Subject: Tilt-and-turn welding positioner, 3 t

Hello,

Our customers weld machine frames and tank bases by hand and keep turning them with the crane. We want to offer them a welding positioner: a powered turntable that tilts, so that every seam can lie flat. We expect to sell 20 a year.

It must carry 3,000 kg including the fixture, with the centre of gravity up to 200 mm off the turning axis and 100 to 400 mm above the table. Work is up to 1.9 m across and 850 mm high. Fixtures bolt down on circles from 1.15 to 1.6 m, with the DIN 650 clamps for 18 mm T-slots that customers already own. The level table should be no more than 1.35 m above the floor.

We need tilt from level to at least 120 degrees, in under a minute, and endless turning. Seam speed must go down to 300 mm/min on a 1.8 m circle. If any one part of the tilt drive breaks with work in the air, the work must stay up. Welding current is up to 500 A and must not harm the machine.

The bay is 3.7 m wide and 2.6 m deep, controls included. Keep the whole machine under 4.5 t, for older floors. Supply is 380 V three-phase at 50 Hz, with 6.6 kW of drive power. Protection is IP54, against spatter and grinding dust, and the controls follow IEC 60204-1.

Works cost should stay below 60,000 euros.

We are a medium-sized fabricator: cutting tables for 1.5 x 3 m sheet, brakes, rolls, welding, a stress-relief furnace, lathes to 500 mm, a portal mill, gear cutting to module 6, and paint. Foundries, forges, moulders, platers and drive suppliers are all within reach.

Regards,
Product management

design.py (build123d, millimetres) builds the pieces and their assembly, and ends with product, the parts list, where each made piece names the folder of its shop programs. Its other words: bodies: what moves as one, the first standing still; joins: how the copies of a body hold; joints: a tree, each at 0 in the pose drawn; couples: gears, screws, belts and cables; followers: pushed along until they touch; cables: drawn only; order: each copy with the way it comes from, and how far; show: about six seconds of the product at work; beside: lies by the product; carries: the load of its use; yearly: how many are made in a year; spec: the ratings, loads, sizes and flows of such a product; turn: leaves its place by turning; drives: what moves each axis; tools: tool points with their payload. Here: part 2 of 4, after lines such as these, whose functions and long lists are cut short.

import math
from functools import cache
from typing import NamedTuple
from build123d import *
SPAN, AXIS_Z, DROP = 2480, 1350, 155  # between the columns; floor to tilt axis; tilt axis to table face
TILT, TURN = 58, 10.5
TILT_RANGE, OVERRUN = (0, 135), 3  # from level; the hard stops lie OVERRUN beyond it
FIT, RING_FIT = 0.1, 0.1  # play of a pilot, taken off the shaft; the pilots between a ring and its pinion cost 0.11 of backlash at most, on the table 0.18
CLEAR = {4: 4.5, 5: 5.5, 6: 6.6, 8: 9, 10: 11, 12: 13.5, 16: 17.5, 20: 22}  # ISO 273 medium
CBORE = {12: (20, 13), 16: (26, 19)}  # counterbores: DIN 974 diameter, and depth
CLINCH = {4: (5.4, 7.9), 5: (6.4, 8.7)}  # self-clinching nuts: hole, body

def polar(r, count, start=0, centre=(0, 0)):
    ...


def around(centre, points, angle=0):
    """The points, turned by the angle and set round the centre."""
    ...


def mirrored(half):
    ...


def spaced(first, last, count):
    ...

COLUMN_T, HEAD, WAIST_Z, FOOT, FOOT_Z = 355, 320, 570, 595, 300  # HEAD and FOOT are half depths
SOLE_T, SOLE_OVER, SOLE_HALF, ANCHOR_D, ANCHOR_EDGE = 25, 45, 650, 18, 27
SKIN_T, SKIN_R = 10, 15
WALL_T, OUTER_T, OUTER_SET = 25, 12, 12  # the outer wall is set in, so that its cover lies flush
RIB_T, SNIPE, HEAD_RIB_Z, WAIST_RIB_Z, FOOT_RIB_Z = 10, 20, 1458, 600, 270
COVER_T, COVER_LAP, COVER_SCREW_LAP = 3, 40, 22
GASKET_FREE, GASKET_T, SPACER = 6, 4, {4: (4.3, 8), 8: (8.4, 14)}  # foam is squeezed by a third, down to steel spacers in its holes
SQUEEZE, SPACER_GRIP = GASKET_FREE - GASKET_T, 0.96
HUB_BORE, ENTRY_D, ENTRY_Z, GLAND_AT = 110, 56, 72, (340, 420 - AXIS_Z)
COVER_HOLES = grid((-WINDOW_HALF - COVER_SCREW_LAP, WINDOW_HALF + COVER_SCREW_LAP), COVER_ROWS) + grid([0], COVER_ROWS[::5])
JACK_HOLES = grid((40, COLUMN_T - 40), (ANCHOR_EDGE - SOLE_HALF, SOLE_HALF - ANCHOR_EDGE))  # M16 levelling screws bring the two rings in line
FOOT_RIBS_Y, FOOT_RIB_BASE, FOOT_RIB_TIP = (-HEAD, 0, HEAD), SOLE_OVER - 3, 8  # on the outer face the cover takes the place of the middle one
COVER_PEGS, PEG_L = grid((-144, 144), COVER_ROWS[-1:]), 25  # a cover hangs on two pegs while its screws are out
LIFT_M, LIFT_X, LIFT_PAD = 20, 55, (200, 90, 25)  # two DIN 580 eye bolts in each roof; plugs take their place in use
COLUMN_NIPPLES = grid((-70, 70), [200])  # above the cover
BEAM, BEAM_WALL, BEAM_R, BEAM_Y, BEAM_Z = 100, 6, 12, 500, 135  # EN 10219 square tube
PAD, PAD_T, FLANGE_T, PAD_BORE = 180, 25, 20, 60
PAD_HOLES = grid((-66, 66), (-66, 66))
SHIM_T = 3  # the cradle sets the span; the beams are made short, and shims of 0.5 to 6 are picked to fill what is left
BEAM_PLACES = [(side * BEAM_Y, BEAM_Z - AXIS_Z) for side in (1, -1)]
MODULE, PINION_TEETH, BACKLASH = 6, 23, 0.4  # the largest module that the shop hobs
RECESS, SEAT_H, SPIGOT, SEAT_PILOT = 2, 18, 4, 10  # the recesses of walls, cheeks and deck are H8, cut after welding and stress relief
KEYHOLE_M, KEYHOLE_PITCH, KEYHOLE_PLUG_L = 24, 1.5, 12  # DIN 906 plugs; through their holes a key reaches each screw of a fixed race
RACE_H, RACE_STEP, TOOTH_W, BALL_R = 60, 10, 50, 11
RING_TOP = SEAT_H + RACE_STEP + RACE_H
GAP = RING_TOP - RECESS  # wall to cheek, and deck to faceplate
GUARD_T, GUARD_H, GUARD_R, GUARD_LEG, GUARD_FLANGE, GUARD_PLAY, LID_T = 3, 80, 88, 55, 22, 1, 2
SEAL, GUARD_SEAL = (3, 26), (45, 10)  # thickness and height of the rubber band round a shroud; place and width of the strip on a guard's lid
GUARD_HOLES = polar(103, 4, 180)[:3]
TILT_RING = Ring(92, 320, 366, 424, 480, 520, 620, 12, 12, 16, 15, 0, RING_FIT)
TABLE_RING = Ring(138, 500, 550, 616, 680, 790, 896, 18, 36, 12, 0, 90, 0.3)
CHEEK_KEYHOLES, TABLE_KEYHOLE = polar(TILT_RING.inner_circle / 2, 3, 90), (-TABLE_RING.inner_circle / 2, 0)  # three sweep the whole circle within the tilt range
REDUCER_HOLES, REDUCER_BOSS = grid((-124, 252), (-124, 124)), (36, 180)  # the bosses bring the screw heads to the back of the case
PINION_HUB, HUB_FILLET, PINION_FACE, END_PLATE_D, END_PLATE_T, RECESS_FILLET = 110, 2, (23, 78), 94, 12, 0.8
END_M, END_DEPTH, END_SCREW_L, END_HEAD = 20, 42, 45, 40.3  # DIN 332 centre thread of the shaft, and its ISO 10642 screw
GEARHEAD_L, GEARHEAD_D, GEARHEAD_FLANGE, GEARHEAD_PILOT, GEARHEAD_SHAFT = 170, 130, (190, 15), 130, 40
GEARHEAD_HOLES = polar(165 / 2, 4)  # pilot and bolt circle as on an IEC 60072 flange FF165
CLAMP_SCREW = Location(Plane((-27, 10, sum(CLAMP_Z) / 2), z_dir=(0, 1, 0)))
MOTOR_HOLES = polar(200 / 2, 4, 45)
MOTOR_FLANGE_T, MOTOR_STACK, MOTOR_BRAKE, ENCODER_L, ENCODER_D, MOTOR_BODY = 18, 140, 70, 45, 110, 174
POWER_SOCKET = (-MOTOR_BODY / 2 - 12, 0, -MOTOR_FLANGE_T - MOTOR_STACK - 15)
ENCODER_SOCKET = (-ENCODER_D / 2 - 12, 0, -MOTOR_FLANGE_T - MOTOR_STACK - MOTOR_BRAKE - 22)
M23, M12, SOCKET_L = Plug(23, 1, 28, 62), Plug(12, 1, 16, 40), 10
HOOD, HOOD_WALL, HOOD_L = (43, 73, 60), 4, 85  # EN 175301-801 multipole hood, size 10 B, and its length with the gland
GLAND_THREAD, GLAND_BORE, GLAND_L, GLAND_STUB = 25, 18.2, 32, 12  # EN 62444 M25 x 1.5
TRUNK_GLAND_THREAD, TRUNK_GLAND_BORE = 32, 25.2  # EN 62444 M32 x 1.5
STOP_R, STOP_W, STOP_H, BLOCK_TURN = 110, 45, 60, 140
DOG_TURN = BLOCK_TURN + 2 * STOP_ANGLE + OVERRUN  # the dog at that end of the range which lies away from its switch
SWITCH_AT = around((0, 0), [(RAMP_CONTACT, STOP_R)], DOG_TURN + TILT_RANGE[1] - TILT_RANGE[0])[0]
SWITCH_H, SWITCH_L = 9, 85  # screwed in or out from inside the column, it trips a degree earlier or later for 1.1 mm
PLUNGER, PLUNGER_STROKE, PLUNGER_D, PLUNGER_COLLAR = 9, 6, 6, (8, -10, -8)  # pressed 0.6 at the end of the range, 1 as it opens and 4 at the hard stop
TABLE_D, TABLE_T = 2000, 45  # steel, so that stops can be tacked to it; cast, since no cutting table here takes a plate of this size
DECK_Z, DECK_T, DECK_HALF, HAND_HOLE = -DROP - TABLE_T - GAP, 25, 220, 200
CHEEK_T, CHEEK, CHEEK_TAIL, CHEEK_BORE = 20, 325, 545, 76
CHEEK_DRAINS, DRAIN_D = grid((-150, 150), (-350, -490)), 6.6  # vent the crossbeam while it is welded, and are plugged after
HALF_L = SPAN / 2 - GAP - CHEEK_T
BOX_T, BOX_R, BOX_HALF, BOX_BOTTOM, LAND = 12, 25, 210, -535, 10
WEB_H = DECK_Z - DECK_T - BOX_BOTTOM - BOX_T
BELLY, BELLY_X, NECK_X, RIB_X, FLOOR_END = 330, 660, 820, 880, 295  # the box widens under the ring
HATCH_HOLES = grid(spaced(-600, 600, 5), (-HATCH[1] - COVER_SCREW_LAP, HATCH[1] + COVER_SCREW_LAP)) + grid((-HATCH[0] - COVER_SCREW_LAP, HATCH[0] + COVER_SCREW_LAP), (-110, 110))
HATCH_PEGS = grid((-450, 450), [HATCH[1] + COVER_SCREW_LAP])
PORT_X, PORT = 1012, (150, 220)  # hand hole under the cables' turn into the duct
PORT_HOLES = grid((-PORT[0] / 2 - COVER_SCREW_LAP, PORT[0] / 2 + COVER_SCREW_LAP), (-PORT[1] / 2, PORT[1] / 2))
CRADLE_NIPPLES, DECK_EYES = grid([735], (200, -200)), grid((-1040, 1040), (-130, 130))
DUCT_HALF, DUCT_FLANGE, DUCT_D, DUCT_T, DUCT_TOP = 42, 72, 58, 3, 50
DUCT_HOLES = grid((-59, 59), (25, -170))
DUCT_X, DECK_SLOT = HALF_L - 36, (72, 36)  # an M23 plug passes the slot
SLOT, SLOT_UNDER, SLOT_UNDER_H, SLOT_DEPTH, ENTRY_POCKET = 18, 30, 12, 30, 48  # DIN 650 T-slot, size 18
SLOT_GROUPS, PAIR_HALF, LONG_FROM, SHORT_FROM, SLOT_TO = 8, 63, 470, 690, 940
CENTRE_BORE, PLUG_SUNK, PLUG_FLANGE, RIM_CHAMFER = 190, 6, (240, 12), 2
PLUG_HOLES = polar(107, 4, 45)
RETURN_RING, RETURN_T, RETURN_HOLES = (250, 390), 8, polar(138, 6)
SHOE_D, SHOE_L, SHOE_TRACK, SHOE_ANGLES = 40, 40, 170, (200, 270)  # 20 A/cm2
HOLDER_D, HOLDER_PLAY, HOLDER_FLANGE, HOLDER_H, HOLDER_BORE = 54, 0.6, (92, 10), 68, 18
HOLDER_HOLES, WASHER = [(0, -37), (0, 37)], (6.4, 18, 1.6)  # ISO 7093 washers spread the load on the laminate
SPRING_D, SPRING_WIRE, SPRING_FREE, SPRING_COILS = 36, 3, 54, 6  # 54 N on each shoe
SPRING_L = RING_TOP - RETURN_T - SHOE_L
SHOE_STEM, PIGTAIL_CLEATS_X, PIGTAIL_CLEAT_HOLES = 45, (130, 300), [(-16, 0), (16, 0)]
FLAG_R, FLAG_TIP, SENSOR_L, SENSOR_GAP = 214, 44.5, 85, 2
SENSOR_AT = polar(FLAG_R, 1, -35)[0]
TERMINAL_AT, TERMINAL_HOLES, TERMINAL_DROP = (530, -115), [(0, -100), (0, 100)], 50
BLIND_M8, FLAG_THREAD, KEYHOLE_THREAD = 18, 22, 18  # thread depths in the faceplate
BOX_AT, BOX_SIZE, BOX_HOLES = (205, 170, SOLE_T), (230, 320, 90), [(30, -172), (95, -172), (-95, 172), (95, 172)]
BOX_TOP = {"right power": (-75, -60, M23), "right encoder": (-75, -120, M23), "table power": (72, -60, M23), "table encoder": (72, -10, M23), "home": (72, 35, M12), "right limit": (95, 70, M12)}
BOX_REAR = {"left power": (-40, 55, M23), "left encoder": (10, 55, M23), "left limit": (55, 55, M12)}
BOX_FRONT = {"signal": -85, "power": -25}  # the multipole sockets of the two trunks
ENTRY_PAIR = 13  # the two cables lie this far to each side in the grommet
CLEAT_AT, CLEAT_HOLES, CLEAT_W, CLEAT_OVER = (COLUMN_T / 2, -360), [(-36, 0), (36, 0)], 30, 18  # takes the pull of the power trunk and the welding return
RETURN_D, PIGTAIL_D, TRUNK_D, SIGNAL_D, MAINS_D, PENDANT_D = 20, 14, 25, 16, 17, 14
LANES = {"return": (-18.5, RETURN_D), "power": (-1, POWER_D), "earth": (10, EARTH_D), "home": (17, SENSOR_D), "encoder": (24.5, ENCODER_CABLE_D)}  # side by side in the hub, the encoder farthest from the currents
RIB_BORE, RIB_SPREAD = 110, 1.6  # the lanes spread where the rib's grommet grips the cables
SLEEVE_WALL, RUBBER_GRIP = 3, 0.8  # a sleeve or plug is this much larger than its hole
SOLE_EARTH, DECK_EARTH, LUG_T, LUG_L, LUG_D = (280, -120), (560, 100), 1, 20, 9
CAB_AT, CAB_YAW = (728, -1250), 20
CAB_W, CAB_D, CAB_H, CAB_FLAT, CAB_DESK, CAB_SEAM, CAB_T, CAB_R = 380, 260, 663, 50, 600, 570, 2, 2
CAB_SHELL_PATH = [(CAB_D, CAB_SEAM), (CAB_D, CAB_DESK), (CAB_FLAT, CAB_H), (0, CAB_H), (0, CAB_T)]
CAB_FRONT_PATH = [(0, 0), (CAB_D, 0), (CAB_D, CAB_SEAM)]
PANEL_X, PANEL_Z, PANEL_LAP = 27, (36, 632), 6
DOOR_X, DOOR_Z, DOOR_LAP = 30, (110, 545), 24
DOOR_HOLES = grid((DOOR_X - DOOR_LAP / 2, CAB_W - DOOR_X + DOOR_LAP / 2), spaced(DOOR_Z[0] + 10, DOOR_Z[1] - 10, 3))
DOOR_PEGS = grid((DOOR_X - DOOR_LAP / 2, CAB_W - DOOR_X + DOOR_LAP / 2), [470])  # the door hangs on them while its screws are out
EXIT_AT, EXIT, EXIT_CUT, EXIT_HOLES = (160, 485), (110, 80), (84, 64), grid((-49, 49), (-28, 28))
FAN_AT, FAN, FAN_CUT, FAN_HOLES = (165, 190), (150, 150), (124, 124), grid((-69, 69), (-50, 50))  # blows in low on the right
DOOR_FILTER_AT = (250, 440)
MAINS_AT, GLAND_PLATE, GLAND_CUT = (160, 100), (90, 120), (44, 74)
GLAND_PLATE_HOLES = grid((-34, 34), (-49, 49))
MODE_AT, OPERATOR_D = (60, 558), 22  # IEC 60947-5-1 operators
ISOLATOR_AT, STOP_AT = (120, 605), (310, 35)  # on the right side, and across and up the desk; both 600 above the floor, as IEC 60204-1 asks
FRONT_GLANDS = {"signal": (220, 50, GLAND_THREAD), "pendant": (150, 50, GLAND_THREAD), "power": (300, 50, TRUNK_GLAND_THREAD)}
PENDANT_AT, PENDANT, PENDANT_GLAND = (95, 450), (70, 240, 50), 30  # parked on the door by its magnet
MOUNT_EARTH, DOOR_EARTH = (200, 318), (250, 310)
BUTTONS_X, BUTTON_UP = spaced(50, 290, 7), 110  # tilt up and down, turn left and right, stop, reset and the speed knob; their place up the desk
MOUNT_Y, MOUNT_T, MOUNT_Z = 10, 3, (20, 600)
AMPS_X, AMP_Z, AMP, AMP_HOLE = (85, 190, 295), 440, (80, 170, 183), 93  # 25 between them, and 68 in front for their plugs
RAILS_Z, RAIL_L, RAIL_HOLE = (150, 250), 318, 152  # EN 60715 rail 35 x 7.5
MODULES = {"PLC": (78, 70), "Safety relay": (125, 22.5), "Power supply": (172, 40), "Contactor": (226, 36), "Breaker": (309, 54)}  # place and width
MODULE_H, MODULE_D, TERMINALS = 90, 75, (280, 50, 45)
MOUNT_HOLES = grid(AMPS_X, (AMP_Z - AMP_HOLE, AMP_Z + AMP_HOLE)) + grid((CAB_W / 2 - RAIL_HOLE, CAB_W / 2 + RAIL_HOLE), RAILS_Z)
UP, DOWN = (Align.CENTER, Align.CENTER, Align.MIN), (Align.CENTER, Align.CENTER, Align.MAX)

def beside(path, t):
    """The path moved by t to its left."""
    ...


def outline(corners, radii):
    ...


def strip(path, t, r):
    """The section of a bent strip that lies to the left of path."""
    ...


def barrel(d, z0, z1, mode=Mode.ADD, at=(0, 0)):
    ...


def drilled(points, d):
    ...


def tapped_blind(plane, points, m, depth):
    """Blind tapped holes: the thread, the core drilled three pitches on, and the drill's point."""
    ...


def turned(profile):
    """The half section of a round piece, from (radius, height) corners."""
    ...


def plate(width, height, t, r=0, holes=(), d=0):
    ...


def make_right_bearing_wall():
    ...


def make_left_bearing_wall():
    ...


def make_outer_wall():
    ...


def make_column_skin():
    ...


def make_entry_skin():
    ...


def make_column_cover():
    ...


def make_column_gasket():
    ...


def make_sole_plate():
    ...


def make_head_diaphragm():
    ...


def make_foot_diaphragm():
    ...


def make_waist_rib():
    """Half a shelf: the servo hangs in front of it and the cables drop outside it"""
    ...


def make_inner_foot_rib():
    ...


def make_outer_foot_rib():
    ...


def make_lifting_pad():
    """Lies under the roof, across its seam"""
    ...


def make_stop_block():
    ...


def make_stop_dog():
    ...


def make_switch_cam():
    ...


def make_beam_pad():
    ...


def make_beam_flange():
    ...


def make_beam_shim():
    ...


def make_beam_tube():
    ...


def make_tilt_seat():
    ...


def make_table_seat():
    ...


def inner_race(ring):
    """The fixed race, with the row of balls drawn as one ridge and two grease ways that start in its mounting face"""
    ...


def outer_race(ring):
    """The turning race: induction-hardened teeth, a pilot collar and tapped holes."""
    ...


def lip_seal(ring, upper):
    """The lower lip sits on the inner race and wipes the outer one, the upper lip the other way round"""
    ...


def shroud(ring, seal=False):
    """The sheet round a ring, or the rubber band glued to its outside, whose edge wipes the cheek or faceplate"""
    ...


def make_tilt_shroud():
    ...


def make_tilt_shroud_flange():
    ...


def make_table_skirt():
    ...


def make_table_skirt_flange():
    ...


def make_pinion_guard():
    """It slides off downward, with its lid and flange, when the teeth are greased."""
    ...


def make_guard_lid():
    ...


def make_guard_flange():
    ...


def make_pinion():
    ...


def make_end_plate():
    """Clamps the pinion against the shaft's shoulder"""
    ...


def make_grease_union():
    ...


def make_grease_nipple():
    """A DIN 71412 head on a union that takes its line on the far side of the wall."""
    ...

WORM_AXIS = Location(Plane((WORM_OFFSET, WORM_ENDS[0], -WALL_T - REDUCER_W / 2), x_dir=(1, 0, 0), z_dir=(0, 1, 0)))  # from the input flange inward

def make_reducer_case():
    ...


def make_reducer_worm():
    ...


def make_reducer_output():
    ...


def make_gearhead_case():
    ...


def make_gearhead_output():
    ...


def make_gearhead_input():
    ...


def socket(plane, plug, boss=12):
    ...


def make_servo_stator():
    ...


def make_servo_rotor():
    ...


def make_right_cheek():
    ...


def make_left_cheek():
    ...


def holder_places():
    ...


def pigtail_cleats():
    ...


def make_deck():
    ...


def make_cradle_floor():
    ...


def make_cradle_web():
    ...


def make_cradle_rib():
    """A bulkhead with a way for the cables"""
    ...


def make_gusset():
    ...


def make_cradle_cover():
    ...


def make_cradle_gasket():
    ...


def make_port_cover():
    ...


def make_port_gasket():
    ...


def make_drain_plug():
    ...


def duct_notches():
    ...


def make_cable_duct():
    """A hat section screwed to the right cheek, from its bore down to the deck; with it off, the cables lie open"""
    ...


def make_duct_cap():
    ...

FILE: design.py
def make_duct_gasket():
    top = DUCT_TOP + 12
    with BuildPart() as gasket:
        with BuildSketch():
            Polygon(*mirrored([(DUCT_HALF - 2, DUCT_TOP - 6), (DUCT_HALF - 2, DECK_Z), (DUCT_FLANGE, DECK_Z), (DUCT_FLANGE, top)]), align=None)
            add(duct_notches(), mode=Mode.SUBTRACT)
        extrude(amount=GASKET_FREE)
        drilled(DUCT_HOLES, round(SPACER_GRIP * SPACER[8][1], 1))
    return gasket.part


def holder_profile():
    r, (flange, t), bore, c = (HOLDER_D - HOLDER_PLAY) / 2, HOLDER_FLANGE, SHOE_D / 2 + FIT, 0.5
    return [(HOLDER_BORE / 2, -DECK_T - t), (flange / 2, -DECK_T - t), (flange / 2, -DECK_T), (r, -DECK_T), (r, HOLDER_H - c), (r - c, HOLDER_H), (bore + c, HOLDER_H), (bore, HOLDER_H - c), (bore, 0), (HOLDER_BORE / 2, 0)]


def make_shoe_holder():
    """Guides a return shoe and insulates it from the cradle; it comes out downward with its shoe"""
    with BuildPart() as holder:
        revolve(turned(holder_profile()), Axis.Z)
        drilled(HOLDER_HOLES, CLEAR[6])
    return holder.part


def collar(bore, d, length):
    """A washer, spacer or sleeve."""
    with BuildPart() as part:
        barrel(d, 0, length)
        Hole(bore / 2)
    return part.part


def make_shoe_spring():
    with BuildPart() as spring:
        barrel(SPRING_D, 0, SPRING_L)
        Hole(SPRING_D / 2 - SPRING_WIRE)
    return spring.part


def make_return_shoe():
    with BuildPart() as shoe:
        barrel(SHOE_D, 0, SHOE_L)
        chamfer(shoe.faces().sort_by(Axis.Z)[-1].edges(), 1)
        barrel(SPRING_D - 2 * SPRING_WIRE - 2, -8, 0)  # centres the spring
        barrel(HOLDER_BORE - 2, -SHOE_STEM, 0)  # sleeved ferrule of the pigtail
    return shoe.part


def make_return_terminal():
    with BuildPart() as block:
        add(plate(50, 230, 12, 5, TERMINAL_HOLES, CLEAR[8]))
        with Locations((0, 0, 12)):
            Box(40, 160, TERMINAL_DROP + 2, align=UP)
    return block.part


def make_home_sensor():
    with BuildPart() as sensor:
        barrel(M12.thread, -SENSOR_L, 0)
    return sensor.part


def make_limit_switch():
    with BuildPart() as switch:
        d, low, high = PLUNGER_COLLAR
        barrel(12, -SWITCH_L, -1)
        barrel(d + FIT, low - PLUNGER_STROKE, high, Mode.SUBTRACT)
        barrel(PLUNGER_D + FIT, high, 0, Mode.SUBTRACT)
    return switch.part


def make_switch_plunger():
    with BuildPart() as plunger:
        barrel(*PLUNGER_COLLAR)
        barrel(PLUNGER_D, PLUNGER_COLLAR[2], PLUNGER)
        fillet(plunger.faces().sort_by(Axis.Z)[-1].edges(), 2)
    return plunger.part


def hex_nut(across, height, thread):
    with BuildPart() as nut:
        with BuildSketch():
            RegularPolygon(across / 2, 6, major_radius=False)
            Circle(thread / 2, mode=Mode.SUBTRACT)
        extrude(amount=height)
    return nut.part


# ================================================================ faceplate
def slot_lines():
    """The two ends of each slot in one of the SLOT_GROUPS: a parallel pair, and a short one midway to the next pair."""
    between = 180 / SLOT_GROUPS
    return [((LONG_FROM, y), (SLOT_TO, y)) for y in (-PAIR_HALF, PAIR_HALF)] + [(polar(SHORT_FROM, 1, between)[0], polar(SLOT_TO, 1, between)[0])]


def slot_sketch(width, z):
    with BuildSketch(Plane.XY.offset(z)) as sketch:
        for k in range(SLOT_GROUPS):
            for a, b in slot_lines():
                with Locations(Rot(0, 0, 360 * k / SLOT_GROUPS)):
                    SlotCenterPoint((Vector(a) + Vector(b)) / 2, b, width)
                    with Locations(a, b):
                        Circle(ENTRY_POCKET / 2)
    return sketch.sketch


def make_faceplate():
    under = Plane((0, 0, RECESS - TABLE_T), x_dir=(1, 0, 0), z_dir=(0, 0, -1))
    with BuildPart() as table:
        Cylinder(TABLE_D / 2, TABLE_T, align=DOWN)
        chamfer(table.faces().sort_by(Axis.Z)[-1].edges(), RIM_CHAMFER)
        barrel(TABLE_RING.collar, -TABLE_T, RECESS - TABLE_T, Mode.SUBTRACT)  # seat of the outer race
        Hole(CENTRE_BORE / 2)
        extrude(slot_sketch(SLOT, 0), amount=-SLOT_DEPTH, mode=Mode.SUBTRACT)
        extrude(slot_sketch(SLOT_UNDER, -SLOT_DEPTH), amount=SLOT_UNDER_H, mode=Mode.SUBTRACT)
        with Locations(*TABLE_RING.outer_holes):
            CounterBoreHole(CLEAR[12] / 2, CBORE[12][0] / 2, CBORE[12][1])
        drilled([TABLE_KEYHOLE], KEYHOLE_M - KEYHOLE_PITCH)
        barrel(KEYHOLE_M, -KEYHOLE_THREAD, 0, Mode.SUBTRACT, TABLE_KEYHOLE)
        tapped_blind(under, PLUG_HOLES + RETURN_HOLES, 8, BLIND_M8)
        tapped_blind(under, [(FLAG_R, 0)], 12, FLAG_THREAD)
    return table.part


def plug_profile():
    r, (flange, t), top = (CENTRE_BORE - FIT) / 2, PLUG_FLANGE, TABLE_T - RECESS - PLUG_SUNK
    return [(0, -t), (flange / 2, -t), (flange / 2, 0), (r, 0), (r, top - 1), (r - 1, top), (0, top)]


def make_centre_plug():
    with BuildPart() as plug:
        revolve(turned(plug_profile()), Axis.Z)
        drilled(PLUG_HOLES, CLEAR[8])
    return plug.part


def make_return_ring():
    """The welding current leaves the faceplate here, and not through the races"""
    with BuildPart() as ring:
        barrel(RETURN_RING[1], 0, RETURN_T)
        Hole(RETURN_RING[0] / 2)
        drilled(RETURN_HOLES, CLEAR[8])
    return ring.part


# ================================================================ plugs, glands and the connector box
def make_plug(plug):
    with BuildPart() as part:
        r = plug.d / 2
        revolve(turned([(0, SOCKET_L), (plug.thread / 2, SOCKET_L), (plug.thread / 2, 0), (r, 0), (r, 18), (r - 1, 19), (r - 1, plug.length - 8), (r - 3, plug.length), (0, plug.length)]), Axis.Z)
    return part.part


def box_sockets():
    """Each socket's mouth and its plug, on the connector box."""
    _, length, height = BOX_SIZE
    return {**{name: (Plane((x, length / 2 + 4, z), z_dir=(0, 1, 0)), plug) for name, (x, z, plug) in BOX_REAR.items()},
            **{name: (Plane((x, y, height + 4)), plug) for name, (x, y, plug) in BOX_TOP.items()}}


def trunk_sockets():
    return {name: Plane((x, -BOX_SIZE[1] / 2 - 4, ENTRY_Z - SOLE_T), x_dir=(1, 0, 0), z_dir=(0, -1, 0)) for name, x in BOX_FRONT.items()}


def make_trunk_plug():
    """Its locking clip is left undrawn"""
    with BuildPart() as hood:
        add(plate(*HOOD, 5))
        barrel(HOOD[0] - 7, HOOD[2], HOOD_L)
        Box(HOOD[0] - 2 * HOOD_WALL, HOOD[1] - 2 * HOOD_WALL, SOCKET_L, align=UP, mode=Mode.SUBTRACT)
    return hood.part


def make_connector_box():
    width, length, height = BOX_SIZE
    with BuildPart() as box:
        add(plate(width, length + 48, 4, 8, BOX_HOLES, CLEAR[8]))
        add(plate(width, length, height, 8))
        for plane, plug in box_sockets().values():
            socket(plane, plug, 4)
        with Locations(*trunk_sockets().values()):
            Box(HOOD[0], HOOD[1], 8, align=DOWN)
            Box(HOOD[0] - 2 * HOOD_WALL, HOOD[1] - 2 * HOOD_WALL, SOCKET_L, align=UP)
    return box.part


def make_gland(thread=GLAND_THREAD, bore=GLAND_BORE):
    r = thread / 2 + 1.5
    with BuildPart() as gland:
        add(hex_nut(thread + 5, 8, bore))
        barrel(thread, -GLAND_STUB, 0)
        revolve(turned([(0, 8), (r, 8), (r, GLAND_L - 6), (r - 3, GLAND_L), (0, GLAND_L)]), Axis.Z)
        Hole(bore / 2)
    return gland.part


def cleat(height, lanes, holes, m):
    """A split block that two screws draw shut on the cables, which lie at that height; the split is left undrawn"""
    with BuildPart() as block:
        add(plate(2 * (holes[-1][0] + m + 2), CLEAT_W, height + CLEAT_OVER, 3, holes, CLEAR[m]))
        for x, cable_d in lanes:
            with Locations(Plane((x, 0, height), z_dir=(0, 1, 0))):
                Hole(cable_d / 2)
    return block.part


def grommet(d, t, lanes):
    """It grips each cable, and is slit to take them from the side; the slits are left undrawn"""
    with BuildPart() as part:
        barrel(d, -t, 0)
        barrel(d + 2, 0, 1.5)
        barrel(d + 2, -t - 1.5, -t)
        for x, cable_d in lanes:
            drilled([(x, 0)], cable_d)
    return part.part


def make_deck_grommet():
    """Lines the deck's slot and grips the cables below their twisting length; its slits are left undrawn"""
    with BuildPart() as part:
        for z, t, lip in ((0, -DECK_T, 0), (0, 1.5, 2), (-DECK_T, -1.5, 2)):
            with BuildSketch(Plane.XY.offset(z)):
                SlotOverall(DECK_SLOT[0] + lip, DECK_SLOT[1] + lip, rotation=90)
            extrude(amount=t)
        for y, cable_d in LANES.values():
            drilled([(0, y)], cable_d)
    return part.part


def sleeve(d, length):
    """Lines a cut hole, so that no cable lies on its edge"""
    return collar(d - 2 * SLEEVE_WALL, d + RUBBER_GRIP, length)


def make_earth_lug():
    with BuildPart() as lug:
        barrel(12, 0, LUG_T)
        Box(LUG_L / 2, LUG_D / 2, LUG_T, align=(Align.MIN, Align.CENTER, Align.MIN))
        with Locations(Plane.YZ.offset(LUG_L) * Pos(0, LUG_D / 2)):
            Cylinder(LUG_D / 2, 12, align=DOWN)
        Hole(6.4 / 2)
    return lug.part


def clinch_nut(m):
    hole, body = CLINCH[m]
    with BuildPart() as nut:
        barrel(body, 0, 2)
        barrel(hole, -0.9, 0)
        Hole(m / 2)
    return nut.part


def clinch_stud(m, length):
    with BuildPart() as stud:
        barrel(m, 0, length)
        chamfer(stud.faces().sort_by(Axis.Z)[-1].edges(), m / 10)
    return stud.part


def make_return_plug():
    with BuildPart() as plug:
        revolve(turned([(0, 0), (12, 0), (18, 30), (18, 95), (6.5, 95), (6.5, 120), (0, 120)]), Axis.Z)
    return plug.part


# ================================================================ cabinet; the bent sheets have x along its depth, y up and z along its width
DESK = math.atan2(CAB_H - CAB_DESK, CAB_D - CAB_FLAT)


def desk_plane(x, up=BUTTON_UP):
    return Plane((CAB_D - up * math.cos(DESK), CAB_DESK + up * math.sin(DESK), x - CAB_W), x_dir=(0, 0, 1), z_dir=(math.sin(DESK), math.cos(DESK), 0))


def desk_holes():
    return [*map(desk_plane, BUTTONS_X), desk_plane(*STOP_AT)]


def make_cabinet_shell():
    with BuildPart() as shell:
        extrude(strip(CAB_SHELL_PATH, CAB_T, CAB_R), amount=CAB_W, dir=(0, 0, -1))
        with Locations((0, PANEL_Z[0], -CAB_W / 2)):
            Box(2 * CAB_T, PANEL_Z[1] - PANEL_Z[0], CAB_W - 2 * PANEL_X, align=(Align.CENTER, Align.MIN, Align.CENTER), mode=Mode.SUBTRACT)
        with Locations(*desk_holes()):
            Hole(OPERATOR_D / 2 + 0.25, 2 * CAB_T)
    return shell.part


def front_holes():
    """Place and diameter of the holes for glands, clinch nuts and pegs."""
    return [(x, z, thread + 0.5) for x, z, thread in FRONT_GLANDS.values()] + [(*at, CLINCH[4][0]) for at in DOOR_HOLES] + [(*at, 4) for at in DOOR_PEGS]


def make_cabinet_front():
    """The floor, and the frame of the door"""
    with BuildPart() as front:
        extrude(strip(CAB_FRONT_PATH, CAB_T, CAB_R), amount=CAB_W, dir=(0, 0, -1))
        with Locations((CAB_D, DOOR_Z[0], -CAB_W / 2)):
            Box(2 * CAB_T, DOOR_Z[1] - DOOR_Z[0], CAB_W - 2 * DOOR_X, align=(Align.CENTER, Align.MIN, Align.CENTER), mode=Mode.SUBTRACT)
        for x, z, d in front_holes():
            with Locations(Plane((CAB_D, z, x - CAB_W), z_dir=(1, 0, 0))):
                Hole(d / 2, 2 * CAB_T)
    return front.part


def cabinet_side():
    inner = beside(CAB_FRONT_PATH[:2] + CAB_SHELL_PATH[1:4] + [(0, 0)], CAB_T)
    return outline([(CAB_T, CAB_T), *inner[1:5]], [0] + [CAB_R] * 4)


def make_cabinet_left_side():
    with BuildPart() as side:
        with BuildSketch():
            add(cabinet_side())
            for centre, size in ((EXIT_AT, EXIT_CUT), (MAINS_AT, GLAND_CUT)):
                with Locations(centre):
                    RectangleRounded(*size, 3, mode=Mode.SUBTRACT)
        extrude(amount=CAB_T)
        drilled(around(EXIT_AT, EXIT_HOLES) + around(MAINS_AT, GLAND_PLATE_HOLES), CLINCH[4][0])
    return side.part


def make_cabinet_right_side():
    with BuildPart() as side:
        with BuildSketch():
            add(cabinet_side())
            with Locations(FAN_AT):
                RectangleRounded(*FAN_CUT, 3, mode=Mode.SUBTRACT)
        extrude(amount=CAB_T)
        drilled(around(FAN_AT, FAN_HOLES), CLINCH[4][0])
        drilled([ISOLATOR_AT, MODE_AT], OPERATOR_D + 0.5)
    return side.part


def make_cabinet_panel():
    return plate(CAB_W - 2 * (PANEL_X - PANEL_LAP), PANEL_Z[1] - PANEL_Z[0] + 2 * PANEL_LAP, CAB_T, 2)


def make_mounting_plate():
    with BuildPart() as part:
        with Locations((CAB_W / 2, MOUNT_Z[0])):
            Box(CAB_W - 2 * CAB_T, MOUNT_Z[1] - MOUNT_Z[0], MOUNT_T, align=(Align.CENTER, Align.MIN, Align.MAX))
        drilled(MOUNT_HOLES, CLINCH[5][0])
        drilled([MOUNT_EARTH], 6)
    return part.part


def door_leaf(t, gasket):
    """The door faces the machine"""
    width, height = CAB_W - 2 * DOOR_X, DOOR_Z[1] - DOOR_Z[0]
    with BuildPart() as door:
        with BuildSketch():
            with Locations((CAB_W / 2, sum(DOOR_Z) / 2)):
                RectangleRounded(width + 2 * DOOR_LAP, height + 2 * DOOR_LAP, 5)
                if gasket:
                    RectangleRounded(width, height, 3, mode=Mode.SUBTRACT)
            if not gasket:
                with Locations(DOOR_FILTER_AT):
                    RectangleRounded(*FAN_CUT, 3, mode=Mode.SUBTRACT)
        extrude(amount=-t)
        drilled(DOOR_PEGS, CLEAR[4])
        drilled(DOOR_HOLES, round(SPACER_GRIP * SPACER[4][1], 1) if gasket else CLEAR[4])
        if not gasket:
            drilled([DOOR_EARTH], 6)
            drilled(around(DOOR_FILTER_AT, FAN_HOLES), CLINCH[4][0])
    return door.part


def make_cabinet_door():
    return door_leaf(CAB_T, gasket=False)


def make_door_gasket():
    return door_leaf(GASKET_FREE, gasket=True)


def make_gland_plate():
    with BuildPart() as part:
        add(plate(*GLAND_PLATE, CAB_T, 3, GLAND_PLATE_HOLES, CLEAR[4]))
        Hole(GLAND_THREAD / 2 + 0.25)
    return part.part


def make_gland_gasket():
    with BuildPart() as gasket:
        add(plate(*GLAND_PLATE, GASKET_FREE, 3, GLAND_PLATE_HOLES, round(SPACER_GRIP * SPACER[4][1], 1)))
        add(plate(*GLAND_CUT, GASKET_FREE, 3), mode=Mode.SUBTRACT)
    return gasket.part


def filter_unit(size, cut, holes, depth):
    """A louvred frame with its filter mat, and in the deep one a fan"""
    reach = cut[1] / 2 - 8
    with BuildPart() as unit:
        add(plate(*size, 4, 3, holes, CLEAR[4]))
        Box(cut[0] - 4, cut[1] - 4, depth, align=DOWN)
        with Locations(*[(0, y, 4) for y in spaced(-reach, reach, int(reach / 4) + 1)]):
            Box(cut[0] - 12, 4, depth + 4, align=DOWN, mode=Mode.SUBTRACT)
    return unit.part


PENDANT_TOP = Location(Plane((0, PENDANT[1] / 2, PENDANT[2] / 2), z_dir=(0, 1, 0)))


def make_pendant():
    """With four hold-to-run buttons and a speed knob, and an emergency stop on its top"""
    _, height, depth = PENDANT
    with BuildPart() as pendant:
        add(plate(*PENDANT, 10))
        with Locations(*[(0, y, depth) for y in spaced(-80, 80, 5)]):
            Cylinder(12, 5, align=UP)
        with Locations(Plane((0, -height / 2, depth / 2), z_dir=(0, -1, 0))):
            Cylinder(12, PENDANT_GLAND, align=UP)
        with Locations(PENDANT_TOP):
            Hole(OPERATOR_D / 2, 12)
    return pendant.part


def operator(profile):
    """A panel operator: its head, and the threaded barrel that its contact block draws against the sheet."""
    with BuildPart() as head:
        revolve(turned([(0, -12), (OPERATOR_D / 2, -12), (OPERATOR_D / 2, 0), *profile]), Axis.Z)
    return head.part


def make_contact_block(size, depth):
    with BuildPart() as block:
        Box(size, size, depth, align=DOWN)
        Hole(OPERATOR_D / 2, 12)
    return block.part


def make_servo_amplifier():
    width, height, depth = AMP
    with BuildPart() as amp:
        add(plate(width, 2 * AMP_HOLE + 14, 3, 3, [(0, -AMP_HOLE), (0, AMP_HOLE)], CLEAR[5]))
        Box(width, height, depth, align=UP)
        with Locations(*[(x, 0, 6) for x in spaced(-width / 2 + 5, -width / 2 + 21, 3)]):
            Box(4, height, depth - 40, align=UP, mode=Mode.SUBTRACT)  # heat sink
    return amp.part


def make_rail():
    with BuildPart() as rail:
        with BuildSketch(Plane.YZ):
            Polygon(*mirrored([(13.5, 0), (13.5, 6.5), (17.5, 6.5), (17.5, 7.5), (12.5, 7.5), (12.5, 1)]), align=None)
        extrude(amount=RAIL_L / 2, both=True)
        drilled([(-RAIL_HOLE, 0), (RAIL_HOLE, 0)], CLEAR[5])
    return rail.part


def rail_module(width, height=MODULE_H, depth=MODULE_D):
    """A unit that clips on the rail"""
    with BuildPart() as module:
        with BuildSketch(Plane.YZ):
            Polygon(*mirrored([(17.5, 7.5), (17.5, 2), (height / 2, 2), (height / 2, depth - 15), (height / 4, depth - 15), (height / 4, depth)]), align=None)
        extrude(amount=width / 2, both=True)
    return module.part


# ================================================================ standard screws: head diameter, head height and key
CAP_HEADS = {6: (10, 6, 5), 8: (13, 8, 6), 10: (16, 10, 8), 12: (18, 12, 10), 16: (24, 16, 14)}
BUTTON_HEADS = {4: (7.6, 2.2, 2.5), 5: (9.5, 2.75, 3), 8: (14, 4.4, 5)}


@cache
def screw(standard, m, length):
    r, tip = m / 2, [(0, -length), (m / 2 - 0.6, -length), (m / 2, 0.6 - length)]
    if standard == "ISO4762":
        d, top, key = CAP_HEADS[m]
        head = [(r, 0), (d / 2, 0), (d / 2, 0.9 * top), (0.44 * d, top)]
    elif standard == "ISO7380":
        d, top, key = BUTTON_HEADS[m]
        head = [(r, 0), (d / 2, 0), (d / 2, 0.15 * top), (0.45 * d, 0.4 * top), (0.35 * d, 0.75 * top), (0.22 * d, top)]
    else:
        top, key, head = 0, 12, [(r, r - END_HEAD / 2), (END_HEAD / 2, 0)]
    with BuildPart() as part:
        revolve(turned([*tip, *head, (0, top)]), Axis.Z)
        with BuildSketch(Plane.XY.offset(top)):
            RegularPolygon(key / 2, 6, major_radius=False)
        extrude(amount=-0.55 * (top or m / 2), mode=Mode.SUBTRACT)
    return part.part


@cache
def set_screw(m, length):
    """ISO 4026, and the like shape of a screw plug; its top face lies on z = 0."""
    with BuildPart() as part:
        revolve(turned([(0, -length), (m / 2 - 0.6, -length), (m / 2, 0.6 - length), (m / 2, 0), (0, 0)]), Axis.Z)
        with BuildSketch():
            RegularPolygon(m / 4, 6, major_radius=False)
        extrude(amount=-0.39 * length, mode=Mode.SUBTRACT)
    return part.part


def make_home_flag():
    """A hexagon bolt, locked by a nut, whose head passes over the sensor"""
    with BuildPart() as bolt:
        with BuildSketch():
            RegularPolygon(18 / 2, 6, major_radius=False)
        extrude(amount=7.5)
        barrel(12, -55, 0)
    return bolt.part


# ================================================================ where things stand; in each pair the right column comes first
FLIP = Rot(180, 0, 0)
FEET = [Rot(0, 0, side) * Pos(SPAN / 2, 0, 0) for side in (0, 180)]
HUBS = [foot * Location(Plane((0, 0, AXIS_Z), x_dir=(0, -1, 0), z_dir=(-1, 0, 0))) for foot in FEET]
CRADLE = Pos(0, 0, AXIS_Z) * Rot(TILT, 0, 0)
DECK = CRADLE * Pos(0, 0, DECK_Z)
STATIONS = [*HUBS, DECK * Rot(0, 0, -90)]  # right, left and table, each with its pinion toward -y
RINGS, RING_ANGLES = [TILT_RING, TILT_RING, TABLE_RING], [-TILT, TILT, 90 + TURN]
RACES = [station * Rot(0, 0, angle) for station, angle in zip(STATIONS, RING_ANGLES)]
AXLES = [station * Pos(0, -ring.centres) for station, ring in zip(STATIONS, RINGS)]
PINIONS = [axle * Rot(0, 0, -90 - (angle + 90) * ring.teeth / PINION_TEETH) for axle, angle, ring in zip(AXLES, RING_ANGLES, RINGS)]
REDUCERS = [axle * Rot(0, 0, angle) for axle, angle in zip(AXLES, (0, 0, 180))]
WORMS = [reducer * WORM_AXIS for reducer in REDUCERS]
SERVOS = [worm * Pos(0, 0, -GEARHEAD_L) for worm in WORMS]
POWER_PLUGS, ENCODER_PLUGS = ([servo * Location(Plane(at, z_dir=(-1, 0, 0))) for servo in SERVOS] for at in (POWER_SOCKET, ENCODER_SOCKET))
CHEEKS = [race * Pos(0, 0, GAP) * Rot(0, 180, 0) for race in RACES[:2]]
DOGS = [hub * Rot(0, 0, DOG_TURN + left) * Pos(0, 0, GAP) for hub, left in zip(HUBS, (TILT_RANGE[1] - TILT, TILT - TILT_RANGE[0]))]
SWITCHES = [hub * Pos(*SWITCH_AT, SWITCH_H) for hub in HUBS]
OUTER_FACES = [hub * Pos(0, 0, OUTER_SET - COLUMN_T) * Rot(0, 180, 0) for hub in HUBS]
PADS = [hub * Pos(x, y) for hub in HUBS for x, y in BEAM_PLACES]
HATCH_FACE = CRADLE * Pos(0, 0, BOX_BOTTOM) * FLIP
PORT_FACE = HATCH_FACE * Pos(PORT_X, 0)
CHEEK_FACES = [cheek_place * Pos(0, 0, -CHEEK_T) * Rot(0, 180, 0) for cheek_place in CHEEKS]
DUCT = CRADLE * Pos(HALF_L - GASKET_T, 0, DUCT_TOP) * Rot(0, 0, 90)
ROOFS = [foot * Pos(COLUMN_T / 2, 0, AXIS_Z + HEAD) * Rot(0, 0, 90) for foot in FEET]
UNIONS = [place * Pos(x, y, -WALL_T) * FLIP for place, ring in zip([*HUBS, DECK], RINGS) for x, y in ring.ports]
NIPPLES = [*(face * Pos(x, y) for face in OUTER_FACES for x, y in COLUMN_NIPPLES), *(HATCH_FACE * Pos(x, -y) for x, y in CRADLE_NIPPLES)]
PIGTAIL_CLEATS = [DECK * Pos(0, 0, -DECK_T) * place * FLIP for place in pigtail_cleats()]
CLEAT = FEET[0] * Pos(*CLEAT_AT, SOLE_T)
HOLDERS = [DECK * place for place in holder_places()]
HOLDER_FLANGES = [holder * Pos(0, 0, -DECK_T - HOLDER_FLANGE[1]) * FLIP for holder in HOLDERS]
TERMINAL = DECK * Pos(*TERMINAL_AT, -DECK_T) * FLIP
SENSOR = DECK * Pos(*SENSOR_AT, FLAG_TIP - SENSOR_GAP)
TABLE = RACES[2] * Pos(0, 0, GAP + TABLE_T)
UNDERSIDE = RACES[2] * Pos(0, 0, RING_TOP) * FLIP
BOX = FEET[0] * Pos(*BOX_AT)
BOX_PLUGS = {name: (BOX * Location(plane), plug) for name, (plane, plug) in box_sockets().items()}
TRUNK_PLUGS = {name: BOX * Location(plane) for name, plane in trunk_sockets().items()}
ENTRY_LANES = [(-ENTRY_PAIR, TRUNK_D), (ENTRY_PAIR, RETURN_D)]
GROMMET = FEET[0] * Pos(COLUMN_T / 2, -FOOT, ENTRY_Z) * Rot(90, 0, 0)
LOOM_Z = DECK_Z - DECK_T - WEB_H / 2

RIB_GROMMET = CRADLE * Location(Plane.YZ.offset(RIB_X + BOX_T)) * Pos(0, LOOM_Z)
RETURN_PLUG = Pos(900, -640, 18) * Rot(0, -90, 0)
CABINET = Pos(*CAB_AT) * Rot(0, 0, CAB_YAW)
CAB_SECTION = CABINET * Location(Plane.YZ.offset(CAB_W))
CAB_LEFT = CABINET * Location(Plane.YZ)
CAB_FACE = lambda y: CABINET * Pos(0, y) * Rot(90, 0, 0)  # x across and y up, looking from the back
OUTWARD = lambda y, x, z: CAB_FACE(y) * Pos(x, z) * Rot(0, 180, 0)
ON_MOUNT = lambda x, z: OUTWARD(MOUNT_Y + MOUNT_T, x, z)
EXIT_FACE, MAINS_FACE = (CAB_LEFT * Pos(*at) * Rot(0, 180, 0) for at in (EXIT_AT, MAINS_AT))
*CAB_GLANDS, TRUNK_GLAND = [MAINS_FACE * Pos(0, 0, GASKET_T + CAB_T), *(OUTWARD(CAB_D, x, z) for x, z, _ in FRONT_GLANDS.values())]
*BUTTONS, KNOB, STOP_BUTTON = [CAB_SECTION * Location(plane) for plane in desk_holes()]
DOOR_Y = CAB_D + GASKET_T + CAB_T
ISOLATOR, MODE_SWITCH, FAN_FACE = (CAB_SECTION * Pos(*at) for at in (ISOLATOR_AT, MODE_AT, FAN_AT))
DOOR_FILTER, PENDANT_PLACE = OUTWARD(DOOR_Y, *DOOR_FILTER_AT), OUTWARD(DOOR_Y, *PENDANT_AT)
STUDS = [OUTWARD(MOUNT_Y, *MOUNT_EARTH) * Rot(0, 0, 180), CAB_FACE(DOOR_Y) * Pos(*DOOR_EARTH) * Rot(0, 0, -90)]
LUGS = [*(foot * Pos(*SOLE_EARTH, SOLE_T) * Rot(0, 0, 90) for foot in FEET), DECK * Pos(*DECK_EARTH, -DECK_T) * FLIP, STUDS[0] * Pos(0, 0, MOUNT_T), STUDS[1] * Pos(0, 0, CAB_T)]
CONTACTORS_X = [MODULES["Contactor"][0] + k * (MODULES["Contactor"][1] + 1) for k in range(2)]


def copies(piece, places):
    return [place * piece for place in places]


def at_each(places, points, z=0):
    return [place * Pos(x, y, z) for place in places for x, y in points]


def screws(size, places, points, z=0):
    """One screw at each point of each place, with its head on the height z."""
    return copies(screw(*size), at_each(places, points, z))


if __name__ == "__main__":
    column_skin, pinion_guard, m23_plug, contact_block = make_column_skin(), make_pinion_guard(), make_plug(M23), make_contact_block(30, 35)
    gearhead_case, gearhead_input, gearhead_output = make_gearhead_case(), make_gearhead_input(), make_gearhead_output()
    half_turn, behind = Pos(0, 0, -COLUMN_T) * Rot(0, 180, 0), Pos(0, 0, -CAB_T)
    both_ends, inside = [CRADLE, CRADLE * Rot(0, 0, 180)], behind * FLIP
    mushroom, trunk_plug = operator([(15, 0), (15, 5), (10, 5), (10, 12), (20, 12), (20, 19), (14, 23), (0, 24)]), make_trunk_plug()
    upright = Rot(90, 0, 0)
    assembly = Compound(children=[
        *copies(make_sole_plate(), FEET),  # Sole plate
        HUBS[0] * make_right_bearing_wall(),  # Right bearing wall-1
        HUBS[1] * make_left_bearing_wall(),  # Left bearing wall-1
        HUBS[0] * make_entry_skin(),  # Entry skin-1
        *copies(column_skin, [HUBS[0] * half_turn, HUBS[1], HUBS[1] * half_turn]),  # Column skin
        *copies(make_head_diaphragm(), [foot * Pos(0, 0, HEAD_RIB_Z) for foot in FEET]),  # Head diaphragm
        *copies(make_waist_rib(), [foot * Pos(0, 0, WAIST_RIB_Z) for foot in FEET]),  # Waist rib
        *copies(make_foot_diaphragm(), [foot * Pos(0, 0, FOOT_RIB_Z) for foot in FEET]),  # Foot diaphragm
        *copies(make_outer_wall(), [face * Pos(0, 0, -OUTER_T) for face in OUTER_FACES]),  # Outer wall
        *copies(make_inner_foot_rib(), [foot * Pos(0, y, SOLE_T) * Rot(0, 0, 180) * upright for foot in FEET for y in FOOT_RIBS_Y]),  # Inner foot rib
        *copies(make_outer_foot_rib(), [foot * Pos(COLUMN_T - OUTER_SET, y, SOLE_T) * upright for foot in FEET for y in FOOT_RIBS_Y[::2]]),  # Outer foot rib
        *copies(make_lifting_pad(), [roof * Pos(0, 0, -SKIN_T - LIFT_PAD[2]) for roof in ROOFS]),  # Lifting pad
        *copies(set_screw(LIFT_M, 30), at_each(ROOFS, [(-LIFT_X, 0), (LIFT_X, 0)])),  # Roof plug
        *copies(set_screw(16, SOLE_T), at_each(FEET, JACK_HOLES, SOLE_T)),  # Levelling screw
        *copies(set_screw(8, PEG_L), at_each(OUTER_FACES, COVER_PEGS, PEG_L - OUTER_T) + at_each([HATCH_FACE], HATCH_PEGS, PEG_L - BOX_T)),  # Cover peg
        *copies(make_column_gasket(), [face * Pos(0, 0, -SQUEEZE) for face in OUTER_FACES]),  # Column gasket
        *copies(collar(*SPACER[8], GASKET_T), at_each(OUTER_FACES, COVER_HOLES) + at_each([HATCH_FACE], HATCH_HOLES) + at_each([PORT_FACE], PORT_HOLES) + at_each(CHEEK_FACES[:1], DUCT_HOLES)),  # Cover spacer
        *copies(make_column_cover(), [face * Pos(0, 0, GASKET_T) for face in OUTER_FACES]),  # Column cover
        *screws(("ISO7380", 8, 16), OUTER_FACES, COVER_HOLES, GASKET_T + COVER_T),  # Column cover screw
        *copies(make_stop_block(), [hub * Rot(0, 0, BLOCK_TURN) for hub in HUBS]),  # Stop block
        *copies(make_limit_switch(), SWITCHES),  # Limit switch
        *copies(make_switch_plunger(), SWITCHES),  # Switch plunger
        *copies(hex_nut(17, 4, 12), [*(hub * Pos(*SWITCH_AT, -WALL_T) * FLIP for hub in HUBS), DECK * Pos(*SENSOR_AT, -DECK_T) * FLIP]),  # Sensor nut
        *copies(make_beam_pad(), PADS),  # Beam pad
        *copies(make_beam_shim(), [pad * Pos(0, 0, PAD_T) for pad in PADS]),  # Beam shim
        *copies(make_beam_flange(), [pad * Pos(0, 0, PAD_T + SHIM_T) for pad in PADS]),  # Beam flange
        *copies(make_beam_tube(), [Pos(0, side * BEAM_Y, BEAM_Z) for side in (-1, 1)]),  # Beam tube
        *screws(("ISO4762", 16, 45), PADS, PAD_HOLES, PAD_T + SHIM_T + FLANGE_T),  # Beam screw
        *copies(make_reducer_case(), REDUCERS),  # Reducer case
        *copies(make_reducer_worm(), WORMS),  # Reducer worm
        *copies(make_reducer_output(), PINIONS),  # Reducer output
        *screws(("ISO4762", 16, 200), [reducer * FLIP for reducer in REDUCERS], REDUCER_HOLES, WALL_T + REDUCER_BOSS[1]),  # Reducer screw
        *copies(gearhead_case, WORMS[:2]),  # Tilt gearhead case
        *copies(gearhead_input, WORMS[:2]),  # Tilt gearhead input
        *copies(gearhead_output, WORMS[:2]),  # Tilt gearhead output
        WORMS[2] * gearhead_case,  # Table gearhead case-1
        WORMS[2] * gearhead_input,  # Table gearhead input-1
        WORMS[2] * gearhead_output,  # Table gearhead output-1
        *screws(("ISO4762", 10, 30), [worm * FLIP for worm in WORMS], GEARHEAD_HOLES, GEARHEAD_FLANGE[1]),  # Gearhead screw
        *screws(("ISO4762", 8, 25), [worm * CLAMP_SCREW for worm in WORMS], [(0, 0)]),  # Clamp screw
        *copies(make_servo_stator(), SERVOS),  # Servo stator
        *copies(make_servo_rotor(), SERVOS),  # Servo rotor
        *screws(("ISO4762", 12, 40), [servo * FLIP for servo in SERVOS], MOTOR_HOLES, MOTOR_FLANGE_T),  # Servo screw
        *copies(make_pinion(), PINIONS),  # Pinion
        *copies(make_end_plate(), [pinion * Pos(0, 0, PINION_FACE[1]) for pinion in PINIONS]),  # End plate
        *screws(("ISO10642", END_M, END_SCREW_L), PINIONS, [(0, 0)], PINION_FACE[1]),  # End plate screw
        *copies(make_tilt_seat(), HUBS),  # Tilt seat
        *copies(make_grease_union(), UNIONS),  # Grease union
        *copies(make_grease_nipple(), NIPPLES),  # Grease nipple
        *copies(inner_race(TILT_RING), HUBS),  # Tilt ring inner race
        *copies(outer_race(TILT_RING), RACES[:2]),  # Tilt ring gear
        *copies(lip_seal(TILT_RING, upper=False), HUBS),  # Tilt ring lower seal
        *copies(lip_seal(TILT_RING, upper=True), RACES[:2]),  # Tilt ring upper seal
        *screws(("ISO4762", 16, 90), HUBS, TILT_RING.inner_holes, SEAT_H + RACE_H - CBORE[16][1]),  # Tilt ring screw
        *copies(make_tilt_shroud(), HUBS),  # Tilt shroud
        *copies(make_tilt_shroud_flange(), HUBS),  # Tilt shroud flange
        *copies(shroud(TILT_RING, seal=True), HUBS),  # Shroud seal
        *copies(pinion_guard, AXLES),  # Pinion guard
        *copies(make_guard_lid(), [axle * Pos(0, 0, GUARD_H) for axle in AXLES]),  # Guard lid
        *copies(make_guard_flange(), AXLES),  # Guard flange
        *copies(plate(2 * (GUARD_R + GUARD_PLAY), GUARD_SEAL[1], GAP - GUARD_H - LID_T), [axle * Pos(0, GUARD_SEAL[0], GUARD_H + LID_T) for axle in AXLES]),  # Guard seal
        *screws(("ISO4762", 6, 12), AXLES, GUARD_HOLES, GUARD_T),  # Guard screw
        *screws(("ISO4762", 6, 16), HUBS, TILT_RING.shroud_holes, GUARD_T),  # Shroud screw
        CHEEKS[0] * make_right_cheek(),  # Right cheek-1
        CHEEKS[1] * make_left_cheek(),  # Left cheek-1
        *screws(("ISO4762", 16, 45), RACES[:2], TILT_RING.outer_holes, GAP + CHEEK_T),  # Cheek screw
        *copies(make_stop_dog(), DOGS),  # Stop dog
        *copies(make_switch_cam(), [dog * Pos(0, 0, -STOP_H) for dog in DOGS]),  # Switch cam
        *copies(set_screw(KEYHOLE_M, KEYHOLE_PLUG_L), at_each(CHEEK_FACES, CHEEK_KEYHOLES)),  # Cheek plug
        *copies(set_screw(LIFT_M, DECK_T), at_each([DECK], DECK_EYES)),  # Deck plug
        DECK * make_deck(),  # Deck-1
        *copies(make_cradle_web(), [end * Pos(0, 0, DECK_Z - DECK_T) for end in both_ends]),  # Cradle web
        *copies(make_cradle_rib(), [end * Location(Plane.YZ.offset(RIB_X)) * Pos(0, LOOM_Z) for end in both_ends]),  # Cradle rib
        CRADLE * Pos(0, 0, BOX_BOTTOM) * make_cradle_floor(),  # Cradle floor-1
        *copies(make_gusset(), [end * Pos(-HALF_L, y, DECK_Z) * Rot(90, 0, 0) for end in both_ends[::-1] for y in (BOX_HALF, BOX_T - BOX_HALF)]),  # Gusset
        HATCH_FACE * Pos(0, 0, -SQUEEZE) * make_cradle_gasket(),  # Cradle gasket-1
        HATCH_FACE * Pos(0, 0, GASKET_T) * make_cradle_cover(),  # Cradle cover-1
        *screws(("ISO7380", 8, 16), [HATCH_FACE], HATCH_HOLES, GASKET_T + COVER_T),  # Cradle cover screw
        PORT_FACE * Pos(0, 0, -SQUEEZE) * make_port_gasket(),  # Port gasket-1
        PORT_FACE * Pos(0, 0, GASKET_T) * make_port_cover(),  # Port cover-1
        *screws(("ISO7380", 8, 16), [PORT_FACE], PORT_HOLES, GASKET_T + COVER_T),  # Port screw
        CHEEK_FACES[0] * Pos(0, 0, -SQUEEZE) * make_duct_gasket(),  # Duct gasket-1
        *screws(("ISO7380", 8, 20), CHEEK_FACES[:1], DUCT_HOLES, GASKET_T + DUCT_T),  # Duct screw
        DUCT * make_cable_duct(),  # Cable duct-1
        DUCT * make_duct_cap(),  # Duct cap-1
        *copies(make_drain_plug(), [place * Pos(*at) for place in CHEEKS for at in CHEEK_DRAINS]),  # Drain plug
        DECK * make_table_seat(),  # Table seat-1
        DECK * inner_race(TABLE_RING),  # Table ring inner race-1
        RACES[2] * outer_race(TABLE_RING),  # Table ring gear-1
        DECK * lip_seal(TABLE_RING, upper=False),  # Table ring lower seal-1
        RACES[2] * lip_seal(TABLE_RING, upper=True),  # Table ring upper seal-1
        *screws(("ISO4762", 16, 90), [DECK], TABLE_RING.inner_holes, SEAT_H + RACE_H - CBORE[16][1]),  # Table ring screw
        STATIONS[2] * make_table_skirt(),  # Table skirt-1
        STATIONS[2] * make_table_skirt_flange(),  # Table skirt flange-1
        STATIONS[2] * shroud(TABLE_RING, seal=True),  # Skirt seal-1
        *screws(("ISO4762", 6, 16), STATIONS[2:], TABLE_RING.shroud_holes, GUARD_T),  # Skirt screw
        *copies(make_shoe_holder(), HOLDERS),  # Shoe holder
        *copies(collar(*WASHER), at_each(HOLDER_FLANGES, HOLDER_HOLES)),  # Holder washer
        *screws(("ISO4762", 6, 20), HOLDER_FLANGES, HOLDER_HOLES, WASHER[2]),  # Holder screw
        *copies(make_shoe_spring(), HOLDERS),  # Shoe spring
        *copies(make_return_shoe(), [holder * Pos(0, 0, SPRING_L) for holder in HOLDERS]),  # Return shoe
        TERMINAL * make_return_terminal(),  # Return terminal-1
        *copies(cleat(TERMINAL_DROP, [(0, PIGTAIL_D)], PIGTAIL_CLEAT_HOLES, 6), PIGTAIL_CLEATS),  # Pigtail cleat
        *screws(("ISO4762", 6, 80), PIGTAIL_CLEATS, PIGTAIL_CLEAT_HOLES, TERMINAL_DROP + CLEAT_OVER),  # Pigtail cleat screw
        *screws(("ISO4762", 8, 25), [TERMINAL], TERMINAL_HOLES, 12),  # Terminal screw
        SENSOR * make_home_sensor(),  # Home sensor-1
        TABLE * make_faceplate(),  # Faceplate-1
        TABLE * Pos(*TABLE_KEYHOLE, -1) * set_screw(KEYHOLE_M, KEYHOLE_PLUG_L),  # Faceplate plug-1
        *screws(("ISO4762", 12, 50), [TABLE], TABLE_RING.outer_holes, -CBORE[12][1]),  # Faceplate screw
        UNDERSIDE * FLIP * make_centre_plug(),  # Centre plug-1
        *screws(("ISO4762", 8, 25), [UNDERSIDE], PLUG_HOLES, PLUG_FLANGE[1]),  # Plug screw
        UNDERSIDE * make_return_ring(),  # Return ring-1
        *screws(("ISO4762", 8, 20), [UNDERSIDE], RETURN_HOLES, RETURN_T),  # Return ring screw
        UNDERSIDE * Pos(FLAG_R, 0, RING_TOP - FLAG_TIP - 7.5) * make_home_flag(),  # Home flag-1
        UNDERSIDE * Pos(FLAG_R, 0) * hex_nut(18, 10.8, 12),  # Flag nut-1
        BOX * make_connector_box(),  # Connector box-1
        *screws(("ISO7380", 8, 16), [BOX], BOX_HOLES, 4),  # Box screw
        *copies(m23_plug, POWER_PLUGS),  # Servo power plug
        *copies(m23_plug, ENCODER_PLUGS),  # Servo encoder plug
        *copies(m23_plug, [place for place, plug in BOX_PLUGS.values() if plug == M23]),  # Box plug
        *copies(make_plug(M12), [*(place for place, plug in BOX_PLUGS.values() if plug == M12), SENSOR * Pos(0, 0, SOCKET_L - SENSOR_L) * FLIP]),  # Sensor plug
        TRUNK_PLUGS["power"] * trunk_plug,  # Trunk plug-1
        TRUNK_PLUGS["signal"] * trunk_plug,  # Signal plug-1
        CLEAT * cleat(ENTRY_Z - SOLE_T, ENTRY_LANES, CLEAT_HOLES, 8),  # Entry cleat-1
        *screws(("ISO4762", 8, 80), [CLEAT], CLEAT_HOLES, ENTRY_Z - SOLE_T + CLEAT_OVER),  # Entry cleat screw
        DECK * Pos(DUCT_X, 0) * make_deck_grommet(),  # Deck grommet-1
        GROMMET * grommet(ENTRY_D, SKIN_T, ENTRY_LANES),  # Grommet-1
        RIB_GROMMET * grommet(RIB_BORE, BOX_T, [(RIB_SPREAD * across, d) for across, d in LANES.values()]),  # Rib grommet-1
        HUBS[0] * FLIP * sleeve(HUB_BORE, WALL_T),  # Hub sleeve-1
        CHEEKS[0] * FLIP * sleeve(CHEEK_BORE, CHEEK_T),  # Cheek sleeve-1
        *copies(sleeve(PAD_BORE, WALL_T + PAD_T), [pad * Pos(0, 0, -WALL_T) for pad in PADS]),  # Beam sleeve
        *copies(make_earth_lug(), LUGS),  # Earth lug
        *screws(("ISO4762", 6, 12), LUGS[:3], [(0, 0)], LUG_T),  # Earth screw
        *copies(clinch_stud(6, 10), STUDS),  # Earth stud
        *copies(hex_nut(10, 5.2, 6), [lug * Pos(0, 0, LUG_T) for lug in LUGS[3:]]),  # Earth nut
        RETURN_PLUG * make_return_plug(),  # Return plug-1
        *copies(make_gland(), [*CAB_GLANDS, HUBS[0] * Pos(*GLAND_AT)]),  # Gland
        *copies(hex_nut(32, 6, GLAND_THREAD), [gland * inside for gland in CAB_GLANDS]),  # Gland nut
        TRUNK_GLAND * make_gland(TRUNK_GLAND_THREAD, TRUNK_GLAND_BORE),  # Trunk gland-1
        TRUNK_GLAND * inside * hex_nut(39, 6, TRUNK_GLAND_THREAD),  # Trunk gland nut-1
        CAB_SECTION * make_cabinet_shell(),  # Cabinet shell-1
        CAB_SECTION * make_cabinet_front(),  # Cabinet front-1
        CAB_LEFT * make_cabinet_left_side(),  # Cabinet left side-1
        CAB_SECTION * behind * make_cabinet_right_side(),  # Cabinet right side-1
        OUTWARD(CAB_T, CAB_W / 2, sum(PANEL_Z) / 2) * make_cabinet_panel(),  # Cabinet panel-1
        CAB_FACE(MOUNT_Y) * make_mounting_plate(),  # Mounting plate-1
        CAB_FACE(CAB_D - SQUEEZE / 2) * make_door_gasket(),  # Door gasket-1
        CAB_FACE(CAB_D + GASKET_T) * make_cabinet_door(),  # Cabinet door-1
        *screws(("ISO7380", 4, 10), [OUTWARD(DOOR_Y, *at) for at in DOOR_HOLES], [(0, 0)]),  # Door screw
        *copies(clinch_nut(4), at_each([CAB_FACE(CAB_D - CAB_T)], DOOR_HOLES)),  # Door nut
        *copies(clinch_stud(4, 16), [OUTWARD(CAB_D - CAB_T, *at) for at in DOOR_PEGS]),  # Door peg
        *copies(clinch_nut(4), at_each([MAINS_FACE * inside], GLAND_PLATE_HOLES) + at_each([EXIT_FACE * inside], EXIT_HOLES) + at_each([FAN_FACE * inside], FAN_HOLES)),  # Side nut
        *copies(clinch_nut(4), at_each([DOOR_FILTER * inside], FAN_HOLES)),  # Filter nut
        *copies(clinch_nut(5), at_each([CAB_FACE(MOUNT_Y)], MOUNT_HOLES)),  # Plate nut
        *copies(collar(*SPACER[4], GASKET_T), at_each([CAB_FACE(CAB_D + GASKET_T)], DOOR_HOLES) + at_each([MAINS_FACE], GLAND_PLATE_HOLES)),  # Cabinet spacer
        MAINS_FACE * Pos(0, 0, -SQUEEZE / 2) * make_gland_gasket(),  # Gland gasket-1
        MAINS_FACE * Pos(0, 0, GASKET_T) * make_gland_plate(),  # Gland plate-1
        *screws(("ISO7380", 4, 10), [MAINS_FACE], GLAND_PLATE_HOLES, GASKET_T + CAB_T),  # Gland plate screw
        FAN_FACE * filter_unit(FAN, FAN_CUT, FAN_HOLES, 55),  # Filter fan-1
        EXIT_FACE * filter_unit(EXIT, EXIT_CUT, EXIT_HOLES, 8),  # Exit filter-1
        DOOR_FILTER * filter_unit(FAN, FAN_CUT, FAN_HOLES, 8),  # Door filter-1
        *copies(screw("ISO7380", 4, 8), at_each([FAN_FACE, DOOR_FILTER], FAN_HOLES, 4) + at_each([EXIT_FACE], EXIT_HOLES, 4)),  # Fan screw
        *copies(operator([(15, 0), (15, 7), (11, 7), (11, 9), (0, 9)]), BUTTONS),  # Push button
        STOP_BUTTON * mushroom,  # Emergency stop-1
        PENDANT_PLACE * make_pendant(),  # Pendant-1
        PENDANT_PLACE * PENDANT_TOP * mushroom,  # Pendant stop-1
        MODE_SWITCH * operator([(15, 0), (15, 7), (9, 8), (8, 26), (0, 26)]),  # Mode switch-1
        MODE_SWITCH * behind * contact_block,  # Mode contact block-1
